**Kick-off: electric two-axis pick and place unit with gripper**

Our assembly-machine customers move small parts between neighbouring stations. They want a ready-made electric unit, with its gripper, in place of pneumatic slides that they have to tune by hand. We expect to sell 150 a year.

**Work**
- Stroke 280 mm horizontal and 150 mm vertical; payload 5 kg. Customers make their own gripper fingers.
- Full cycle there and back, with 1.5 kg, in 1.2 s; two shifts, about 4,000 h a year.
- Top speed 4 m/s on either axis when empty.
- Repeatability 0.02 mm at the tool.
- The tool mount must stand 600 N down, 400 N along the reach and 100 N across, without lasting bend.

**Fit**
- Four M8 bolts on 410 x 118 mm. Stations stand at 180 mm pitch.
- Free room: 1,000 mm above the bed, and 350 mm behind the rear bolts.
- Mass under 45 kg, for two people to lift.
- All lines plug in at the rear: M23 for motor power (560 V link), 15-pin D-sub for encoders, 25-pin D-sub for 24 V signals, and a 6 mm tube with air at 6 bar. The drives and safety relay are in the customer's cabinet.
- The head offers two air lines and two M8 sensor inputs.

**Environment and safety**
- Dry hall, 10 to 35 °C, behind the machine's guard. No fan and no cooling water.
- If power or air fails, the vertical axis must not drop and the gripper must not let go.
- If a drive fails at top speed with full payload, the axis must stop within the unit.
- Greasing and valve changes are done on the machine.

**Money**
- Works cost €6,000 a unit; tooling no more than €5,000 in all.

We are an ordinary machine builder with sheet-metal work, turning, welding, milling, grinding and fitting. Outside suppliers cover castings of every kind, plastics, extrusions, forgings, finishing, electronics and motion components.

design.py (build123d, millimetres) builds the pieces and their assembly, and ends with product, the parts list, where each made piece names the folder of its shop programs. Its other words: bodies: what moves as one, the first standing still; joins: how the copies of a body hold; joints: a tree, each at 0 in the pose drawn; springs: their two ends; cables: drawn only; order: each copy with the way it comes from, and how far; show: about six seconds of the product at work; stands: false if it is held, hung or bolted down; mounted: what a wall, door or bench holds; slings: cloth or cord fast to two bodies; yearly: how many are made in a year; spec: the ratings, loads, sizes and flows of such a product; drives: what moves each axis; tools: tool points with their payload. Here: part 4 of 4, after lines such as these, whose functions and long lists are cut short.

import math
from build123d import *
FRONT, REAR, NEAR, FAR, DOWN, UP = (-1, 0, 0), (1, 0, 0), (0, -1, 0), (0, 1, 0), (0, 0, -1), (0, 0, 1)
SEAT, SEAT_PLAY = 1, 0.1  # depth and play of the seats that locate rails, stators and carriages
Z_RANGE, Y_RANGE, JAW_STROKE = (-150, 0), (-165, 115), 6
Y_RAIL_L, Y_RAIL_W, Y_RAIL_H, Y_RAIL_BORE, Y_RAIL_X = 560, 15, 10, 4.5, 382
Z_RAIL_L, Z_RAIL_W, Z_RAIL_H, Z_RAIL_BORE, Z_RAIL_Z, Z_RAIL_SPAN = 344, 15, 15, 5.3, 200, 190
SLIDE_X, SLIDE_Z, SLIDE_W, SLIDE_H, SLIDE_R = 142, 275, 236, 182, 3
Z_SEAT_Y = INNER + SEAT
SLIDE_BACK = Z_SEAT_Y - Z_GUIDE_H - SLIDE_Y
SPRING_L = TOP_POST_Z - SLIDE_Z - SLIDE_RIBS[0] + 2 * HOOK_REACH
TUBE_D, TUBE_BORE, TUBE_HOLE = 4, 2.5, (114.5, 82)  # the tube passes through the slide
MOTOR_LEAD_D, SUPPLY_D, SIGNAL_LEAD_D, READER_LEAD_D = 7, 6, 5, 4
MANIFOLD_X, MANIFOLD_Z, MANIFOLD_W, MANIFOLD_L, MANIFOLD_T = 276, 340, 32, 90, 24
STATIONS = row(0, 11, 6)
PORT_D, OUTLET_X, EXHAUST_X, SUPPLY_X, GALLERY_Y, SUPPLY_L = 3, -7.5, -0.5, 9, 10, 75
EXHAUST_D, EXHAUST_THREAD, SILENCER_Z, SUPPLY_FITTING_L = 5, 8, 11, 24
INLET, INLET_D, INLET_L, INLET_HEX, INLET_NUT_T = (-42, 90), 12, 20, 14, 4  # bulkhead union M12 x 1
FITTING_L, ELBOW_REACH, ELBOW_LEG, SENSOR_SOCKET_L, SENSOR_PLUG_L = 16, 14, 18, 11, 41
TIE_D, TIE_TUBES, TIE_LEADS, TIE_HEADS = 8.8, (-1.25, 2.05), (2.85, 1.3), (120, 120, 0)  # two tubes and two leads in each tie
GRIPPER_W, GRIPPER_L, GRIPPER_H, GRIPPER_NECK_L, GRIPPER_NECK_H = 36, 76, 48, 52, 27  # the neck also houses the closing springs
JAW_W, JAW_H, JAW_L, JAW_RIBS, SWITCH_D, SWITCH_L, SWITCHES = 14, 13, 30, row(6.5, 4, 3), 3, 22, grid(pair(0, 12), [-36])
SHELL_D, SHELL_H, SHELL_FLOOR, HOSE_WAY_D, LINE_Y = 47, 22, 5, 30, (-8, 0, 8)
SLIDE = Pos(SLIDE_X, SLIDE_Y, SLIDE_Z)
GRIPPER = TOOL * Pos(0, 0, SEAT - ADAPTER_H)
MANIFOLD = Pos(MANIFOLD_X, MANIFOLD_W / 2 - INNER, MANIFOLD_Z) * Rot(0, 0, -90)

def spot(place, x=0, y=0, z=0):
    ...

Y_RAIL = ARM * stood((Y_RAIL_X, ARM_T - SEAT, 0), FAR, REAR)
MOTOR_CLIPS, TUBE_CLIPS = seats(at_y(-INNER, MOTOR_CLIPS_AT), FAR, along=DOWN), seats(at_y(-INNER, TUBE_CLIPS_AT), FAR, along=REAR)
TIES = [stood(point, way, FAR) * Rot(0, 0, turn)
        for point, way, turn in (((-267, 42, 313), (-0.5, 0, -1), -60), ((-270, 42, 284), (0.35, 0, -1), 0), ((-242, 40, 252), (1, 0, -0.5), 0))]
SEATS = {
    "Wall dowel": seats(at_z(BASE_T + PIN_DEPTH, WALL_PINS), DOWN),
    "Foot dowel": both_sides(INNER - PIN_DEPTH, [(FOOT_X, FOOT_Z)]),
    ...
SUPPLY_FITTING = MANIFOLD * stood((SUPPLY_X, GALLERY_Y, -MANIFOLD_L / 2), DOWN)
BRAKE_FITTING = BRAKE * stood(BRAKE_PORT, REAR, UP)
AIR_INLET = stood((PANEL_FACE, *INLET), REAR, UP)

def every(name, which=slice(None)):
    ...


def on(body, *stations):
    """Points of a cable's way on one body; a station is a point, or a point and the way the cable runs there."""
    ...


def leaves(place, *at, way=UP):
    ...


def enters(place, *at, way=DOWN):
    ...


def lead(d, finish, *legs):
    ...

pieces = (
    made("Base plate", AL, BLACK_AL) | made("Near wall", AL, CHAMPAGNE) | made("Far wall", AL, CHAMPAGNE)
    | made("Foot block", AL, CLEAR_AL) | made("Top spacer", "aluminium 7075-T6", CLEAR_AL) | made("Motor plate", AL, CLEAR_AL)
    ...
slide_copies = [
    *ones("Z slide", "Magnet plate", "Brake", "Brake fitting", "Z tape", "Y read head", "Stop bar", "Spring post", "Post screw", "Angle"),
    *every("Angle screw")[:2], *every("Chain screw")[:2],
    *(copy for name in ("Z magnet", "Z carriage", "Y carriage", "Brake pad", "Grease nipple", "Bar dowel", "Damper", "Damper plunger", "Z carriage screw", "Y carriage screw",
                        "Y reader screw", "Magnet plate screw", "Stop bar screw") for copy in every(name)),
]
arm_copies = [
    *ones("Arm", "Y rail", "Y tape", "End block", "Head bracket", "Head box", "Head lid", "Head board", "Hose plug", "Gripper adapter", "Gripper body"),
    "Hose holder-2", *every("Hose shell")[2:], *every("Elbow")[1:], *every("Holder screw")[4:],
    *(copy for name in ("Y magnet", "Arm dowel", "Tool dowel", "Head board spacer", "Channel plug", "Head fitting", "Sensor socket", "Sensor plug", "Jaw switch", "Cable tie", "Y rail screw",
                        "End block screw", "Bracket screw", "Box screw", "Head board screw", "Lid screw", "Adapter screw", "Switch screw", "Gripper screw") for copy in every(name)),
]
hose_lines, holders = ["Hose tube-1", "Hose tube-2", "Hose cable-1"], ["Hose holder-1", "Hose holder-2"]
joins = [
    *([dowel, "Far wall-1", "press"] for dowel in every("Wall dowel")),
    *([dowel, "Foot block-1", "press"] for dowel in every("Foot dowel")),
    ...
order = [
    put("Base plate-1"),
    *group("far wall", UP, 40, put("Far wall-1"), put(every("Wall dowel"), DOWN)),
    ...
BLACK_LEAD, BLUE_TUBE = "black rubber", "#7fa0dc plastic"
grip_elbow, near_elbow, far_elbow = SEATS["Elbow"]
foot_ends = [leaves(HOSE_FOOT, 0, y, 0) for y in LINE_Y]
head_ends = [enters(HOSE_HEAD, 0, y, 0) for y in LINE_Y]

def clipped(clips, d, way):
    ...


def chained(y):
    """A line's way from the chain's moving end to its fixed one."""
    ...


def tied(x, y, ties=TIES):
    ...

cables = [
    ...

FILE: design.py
    # The sensor leads' spare length is coiled under the first tie.
    *(lead(2.5, BLACK_LEAD, on("arm", leaves(plug, 0, 0, SENSOR_PLUG_L), ((-277, y, 345), DOWN), ((-269, 43 + side * 2, 326), DOWN), *tied(TIE_LEADS[0], side * TIE_LEADS[1], TIES[:1]),
                               ((-259, 52 + side * 1.5, 293), REAR), ((-248, 55 + side * 1.5, 304), UP), ((-258, 58 + side * 1.5, 314), FRONT), ((-270 + side * 1.4, 54 + side, 300), (-0.15, -0.6, -1)),
                               *tied(TIE_LEADS[0], side * TIE_LEADS[1], TIES[1:]), (-218, 58 + side, 241 + side * 1.5), (-195 + side * 8, 76, 222), (switch.position.X, 76, 194), enters(switch, 0, 0, SWITCH_L)))
      for side, y, plug, switch in zip((-1, 1), (37, 53), SEATS["Sensor plug"], SEATS["Jaw switch"])),
    # Air
    lead(SUPPLY_D, BLUE_TUBE, on("frame", *(enters(AIR_INLET, 0, 0, z) for z in (-5, -INLET_L)), ((278, -46, 114), UP), *clipped(TUBE_CLIPS, SUPPLY_D, UP), ((275, -49, 232), UP),
                                 enters(SUPPLY_FITTING, 0, 0, SUPPLY_FITTING_L))),
    lead(TUBE_D, BLUE_TUBE, on("slide", leaves(BRAKE_FITTING, 0, 0, FITTING_L), ((258, 42, 343), UP), *(leaves(SLIDE, TUBE_HOLE[0], y, TUBE_HOLE[1], way=NEAR) for y in (SLIDE_BACK, -SEAT)),
                               ((257, -14, 356.5), NEAR), ((246, -26.5, 355), (-1, -0.25, 0))),
         chained(2.6), on("frame", enters(SEATS["Outlet fitting"][0], 0, 0, FITTING_L))),
    lead(TUBE_D, BLUE_TUBE, on("frame", leaves(grip_elbow, ELBOW_LEG, 0, ELBOW_REACH, way=REAR), foot_ends[0])),
    lead(TUBE_D, BLUE_TUBE, on("frame", leaves(SEATS["Outlet fitting"][1], 0, 0, FITTING_L), ((287, LINE_Y[2], 371), UP), foot_ends[2])),
    *(lead(TUBE_D, BLUE_TUBE, on("arm", end, via, enters(fitting, 0, 0, FITTING_L)))
      for end, via, fitting in zip(head_ends[::2], (((-175, 26, 338), DOWN), (-174, 60, 337)), SEATS["Head fitting"][2:])),
    *(lead(TUBE_D, finish, on("arm", leaves(fitting, 0, 0, FITTING_L), via, *tied(TIE_TUBES[0], side * TIE_TUBES[1]), last, leaves(elbow, ELBOW_LEG, 0, ELBOW_REACH, way=FRONT)))
      for side, finish, fitting, via, last, elbow in zip((-1, 1), (BLACK_LEAD, BLUE_TUBE), SEATS["Head fitting"], ((-251, 31, 324), (-251, 58, 325)),
                                                         ((-222, 23, 242), (-221, 38, 244)), (near_elbow, far_elbow))),
]

product = {
    "name": "Electric pick and place unit",
    "yearly": 150,
    "pieces": pieces,
    "bodies": {"frame": ["Base plate-1"], "slide": slide_copies, "arm": arm_copies, "far jaw": ["Gripper jaw-1", *every("Jaw magnet")], "near jaw": ["Gripper jaw-2"]},
    "joins": joins,
    "joints": [
        {"name": "Z", "type": "slide", "on": "frame", "moves": "slide", "at": [SLIDE_X, Z_SEAT_Y - Z_RAIL_H / 2, SLIDE_Z], "axis": UP, "range": Z_RANGE},
        {"name": "Y", "type": "slide", "on": "slide", "moves": "arm", "at": spot(Y_RAIL, z=Y_RAIL_H / 2), "axis": REAR, "range": Y_RANGE},
        {"name": "far jaw", "type": "slide", "on": "arm", "moves": "far jaw", "at": spot(GRIPPER, y=GRIPPER_L / 4, z=JAW_H / 2 - GRIPPER_H), "axis": NEAR, "range": [0, JAW_STROKE]},
        {"name": "near jaw", "type": "slide", "on": "arm", "moves": "near jaw", "at": spot(GRIPPER, y=-GRIPPER_L / 4, z=JAW_H / 2 - GRIPPER_H), "axis": FAR, "range": [0, JAW_STROKE]},
    ],
    "drives": [
        {"joint": "Z", "by": ["Z stator core-1", "Z magnet-2"], "rated": 500, "peak": 1250, "speed": 4000, "brake": True},
        # The Y motor doesn't drive Z: its stator stands on the frame, and the arm's magnets only slide along its teeth when Z moves
        {"joint": "Y", "by": ["Y stator core-1", "Y magnet-13"], "with": "Z", "rated": 150, "peak": 400, "speed": 4000},
        # The jaws' closing force; to open them, the air also has to press the springs back
        {"joint": "far jaw", "by": ["Gripper body-1", "Gripper jaw-1"], "rated": 125, "peak": 125, "speed": 200},
        {"joint": "near jaw", "by": ["Gripper body-1", "Gripper jaw-2"], "rated": 125, "peak": 125, "speed": 200},
    ],
    # The payload is the unit's. By friction alone this gripper holds 1.25 kg at rest (2 x 125 N x 0.1, safety 2), and 0.46 kg without air; so every part takes fingers that reach round it.
    "tools": [{"on": "Gripper body-1", "at": spot(GRIPPER, z=-GRIPPER_H), "payload_kg": 5}],
    "springs": [{"copy": copy, "from": ["slide", spot(seat)], "to": ["frame", spot(seat, z=SPRING_L)]} for copy, seat in zip(every("Spring"), SEATS["Spring"])],
    # The hose with its three lines, and the chain, are fast to two bodies and bend between them; they are long enough never to come taut
    "slings": [*([copy, "frame", "arm"] for copy in ["Hose-1", *hose_lines]), ["Energy chain-1", "frame", "slide"]],
    "cables": cables,
    "order": order,
    "show": [
        {"move": {"Y": Y_RANGE[0]}, "seconds": 0.6},
        {"move": {"Z": Z_RANGE[0]}, "seconds": 0.6},
        {"move": {"far jaw": JAW_STROKE, "near jaw": JAW_STROKE}, "seconds": 0.4},
        {"move": {"Z": 0}, "seconds": 0.6},
        {"move": {"Y": Y_RANGE[1]}, "seconds": 1},
        {"move": {"Z": Z_RANGE[0]}, "seconds": 0.6},
        {"move": {"far jaw": 0, "near jaw": 0}, "seconds": 0.4},
        {"move": {"Z": 0}, "seconds": 0.6},
        {"move": {"Y": 0}, "seconds": 0.6},
    ],
    "stands": False,
    "mounted": ["Base plate-1"],
    "spec": {
        "grams": 35600,
        "volts": 560,
        "loads": [{"on": "Gripper adapter-1", "newtons": newtons, "way": way} for newtons, way in ((600, DOWN), (400, FRONT), (100, FAR))],
        "flows": [{"of": "air", "bar": 6, "in": spot(SUPPLY_FITTING, z=10), "out": spot(MANIFOLD, SUPPLY_X, MANIFOLD_T - 1, STATIONS[-1]), "bore": 1.5}],
    },
}
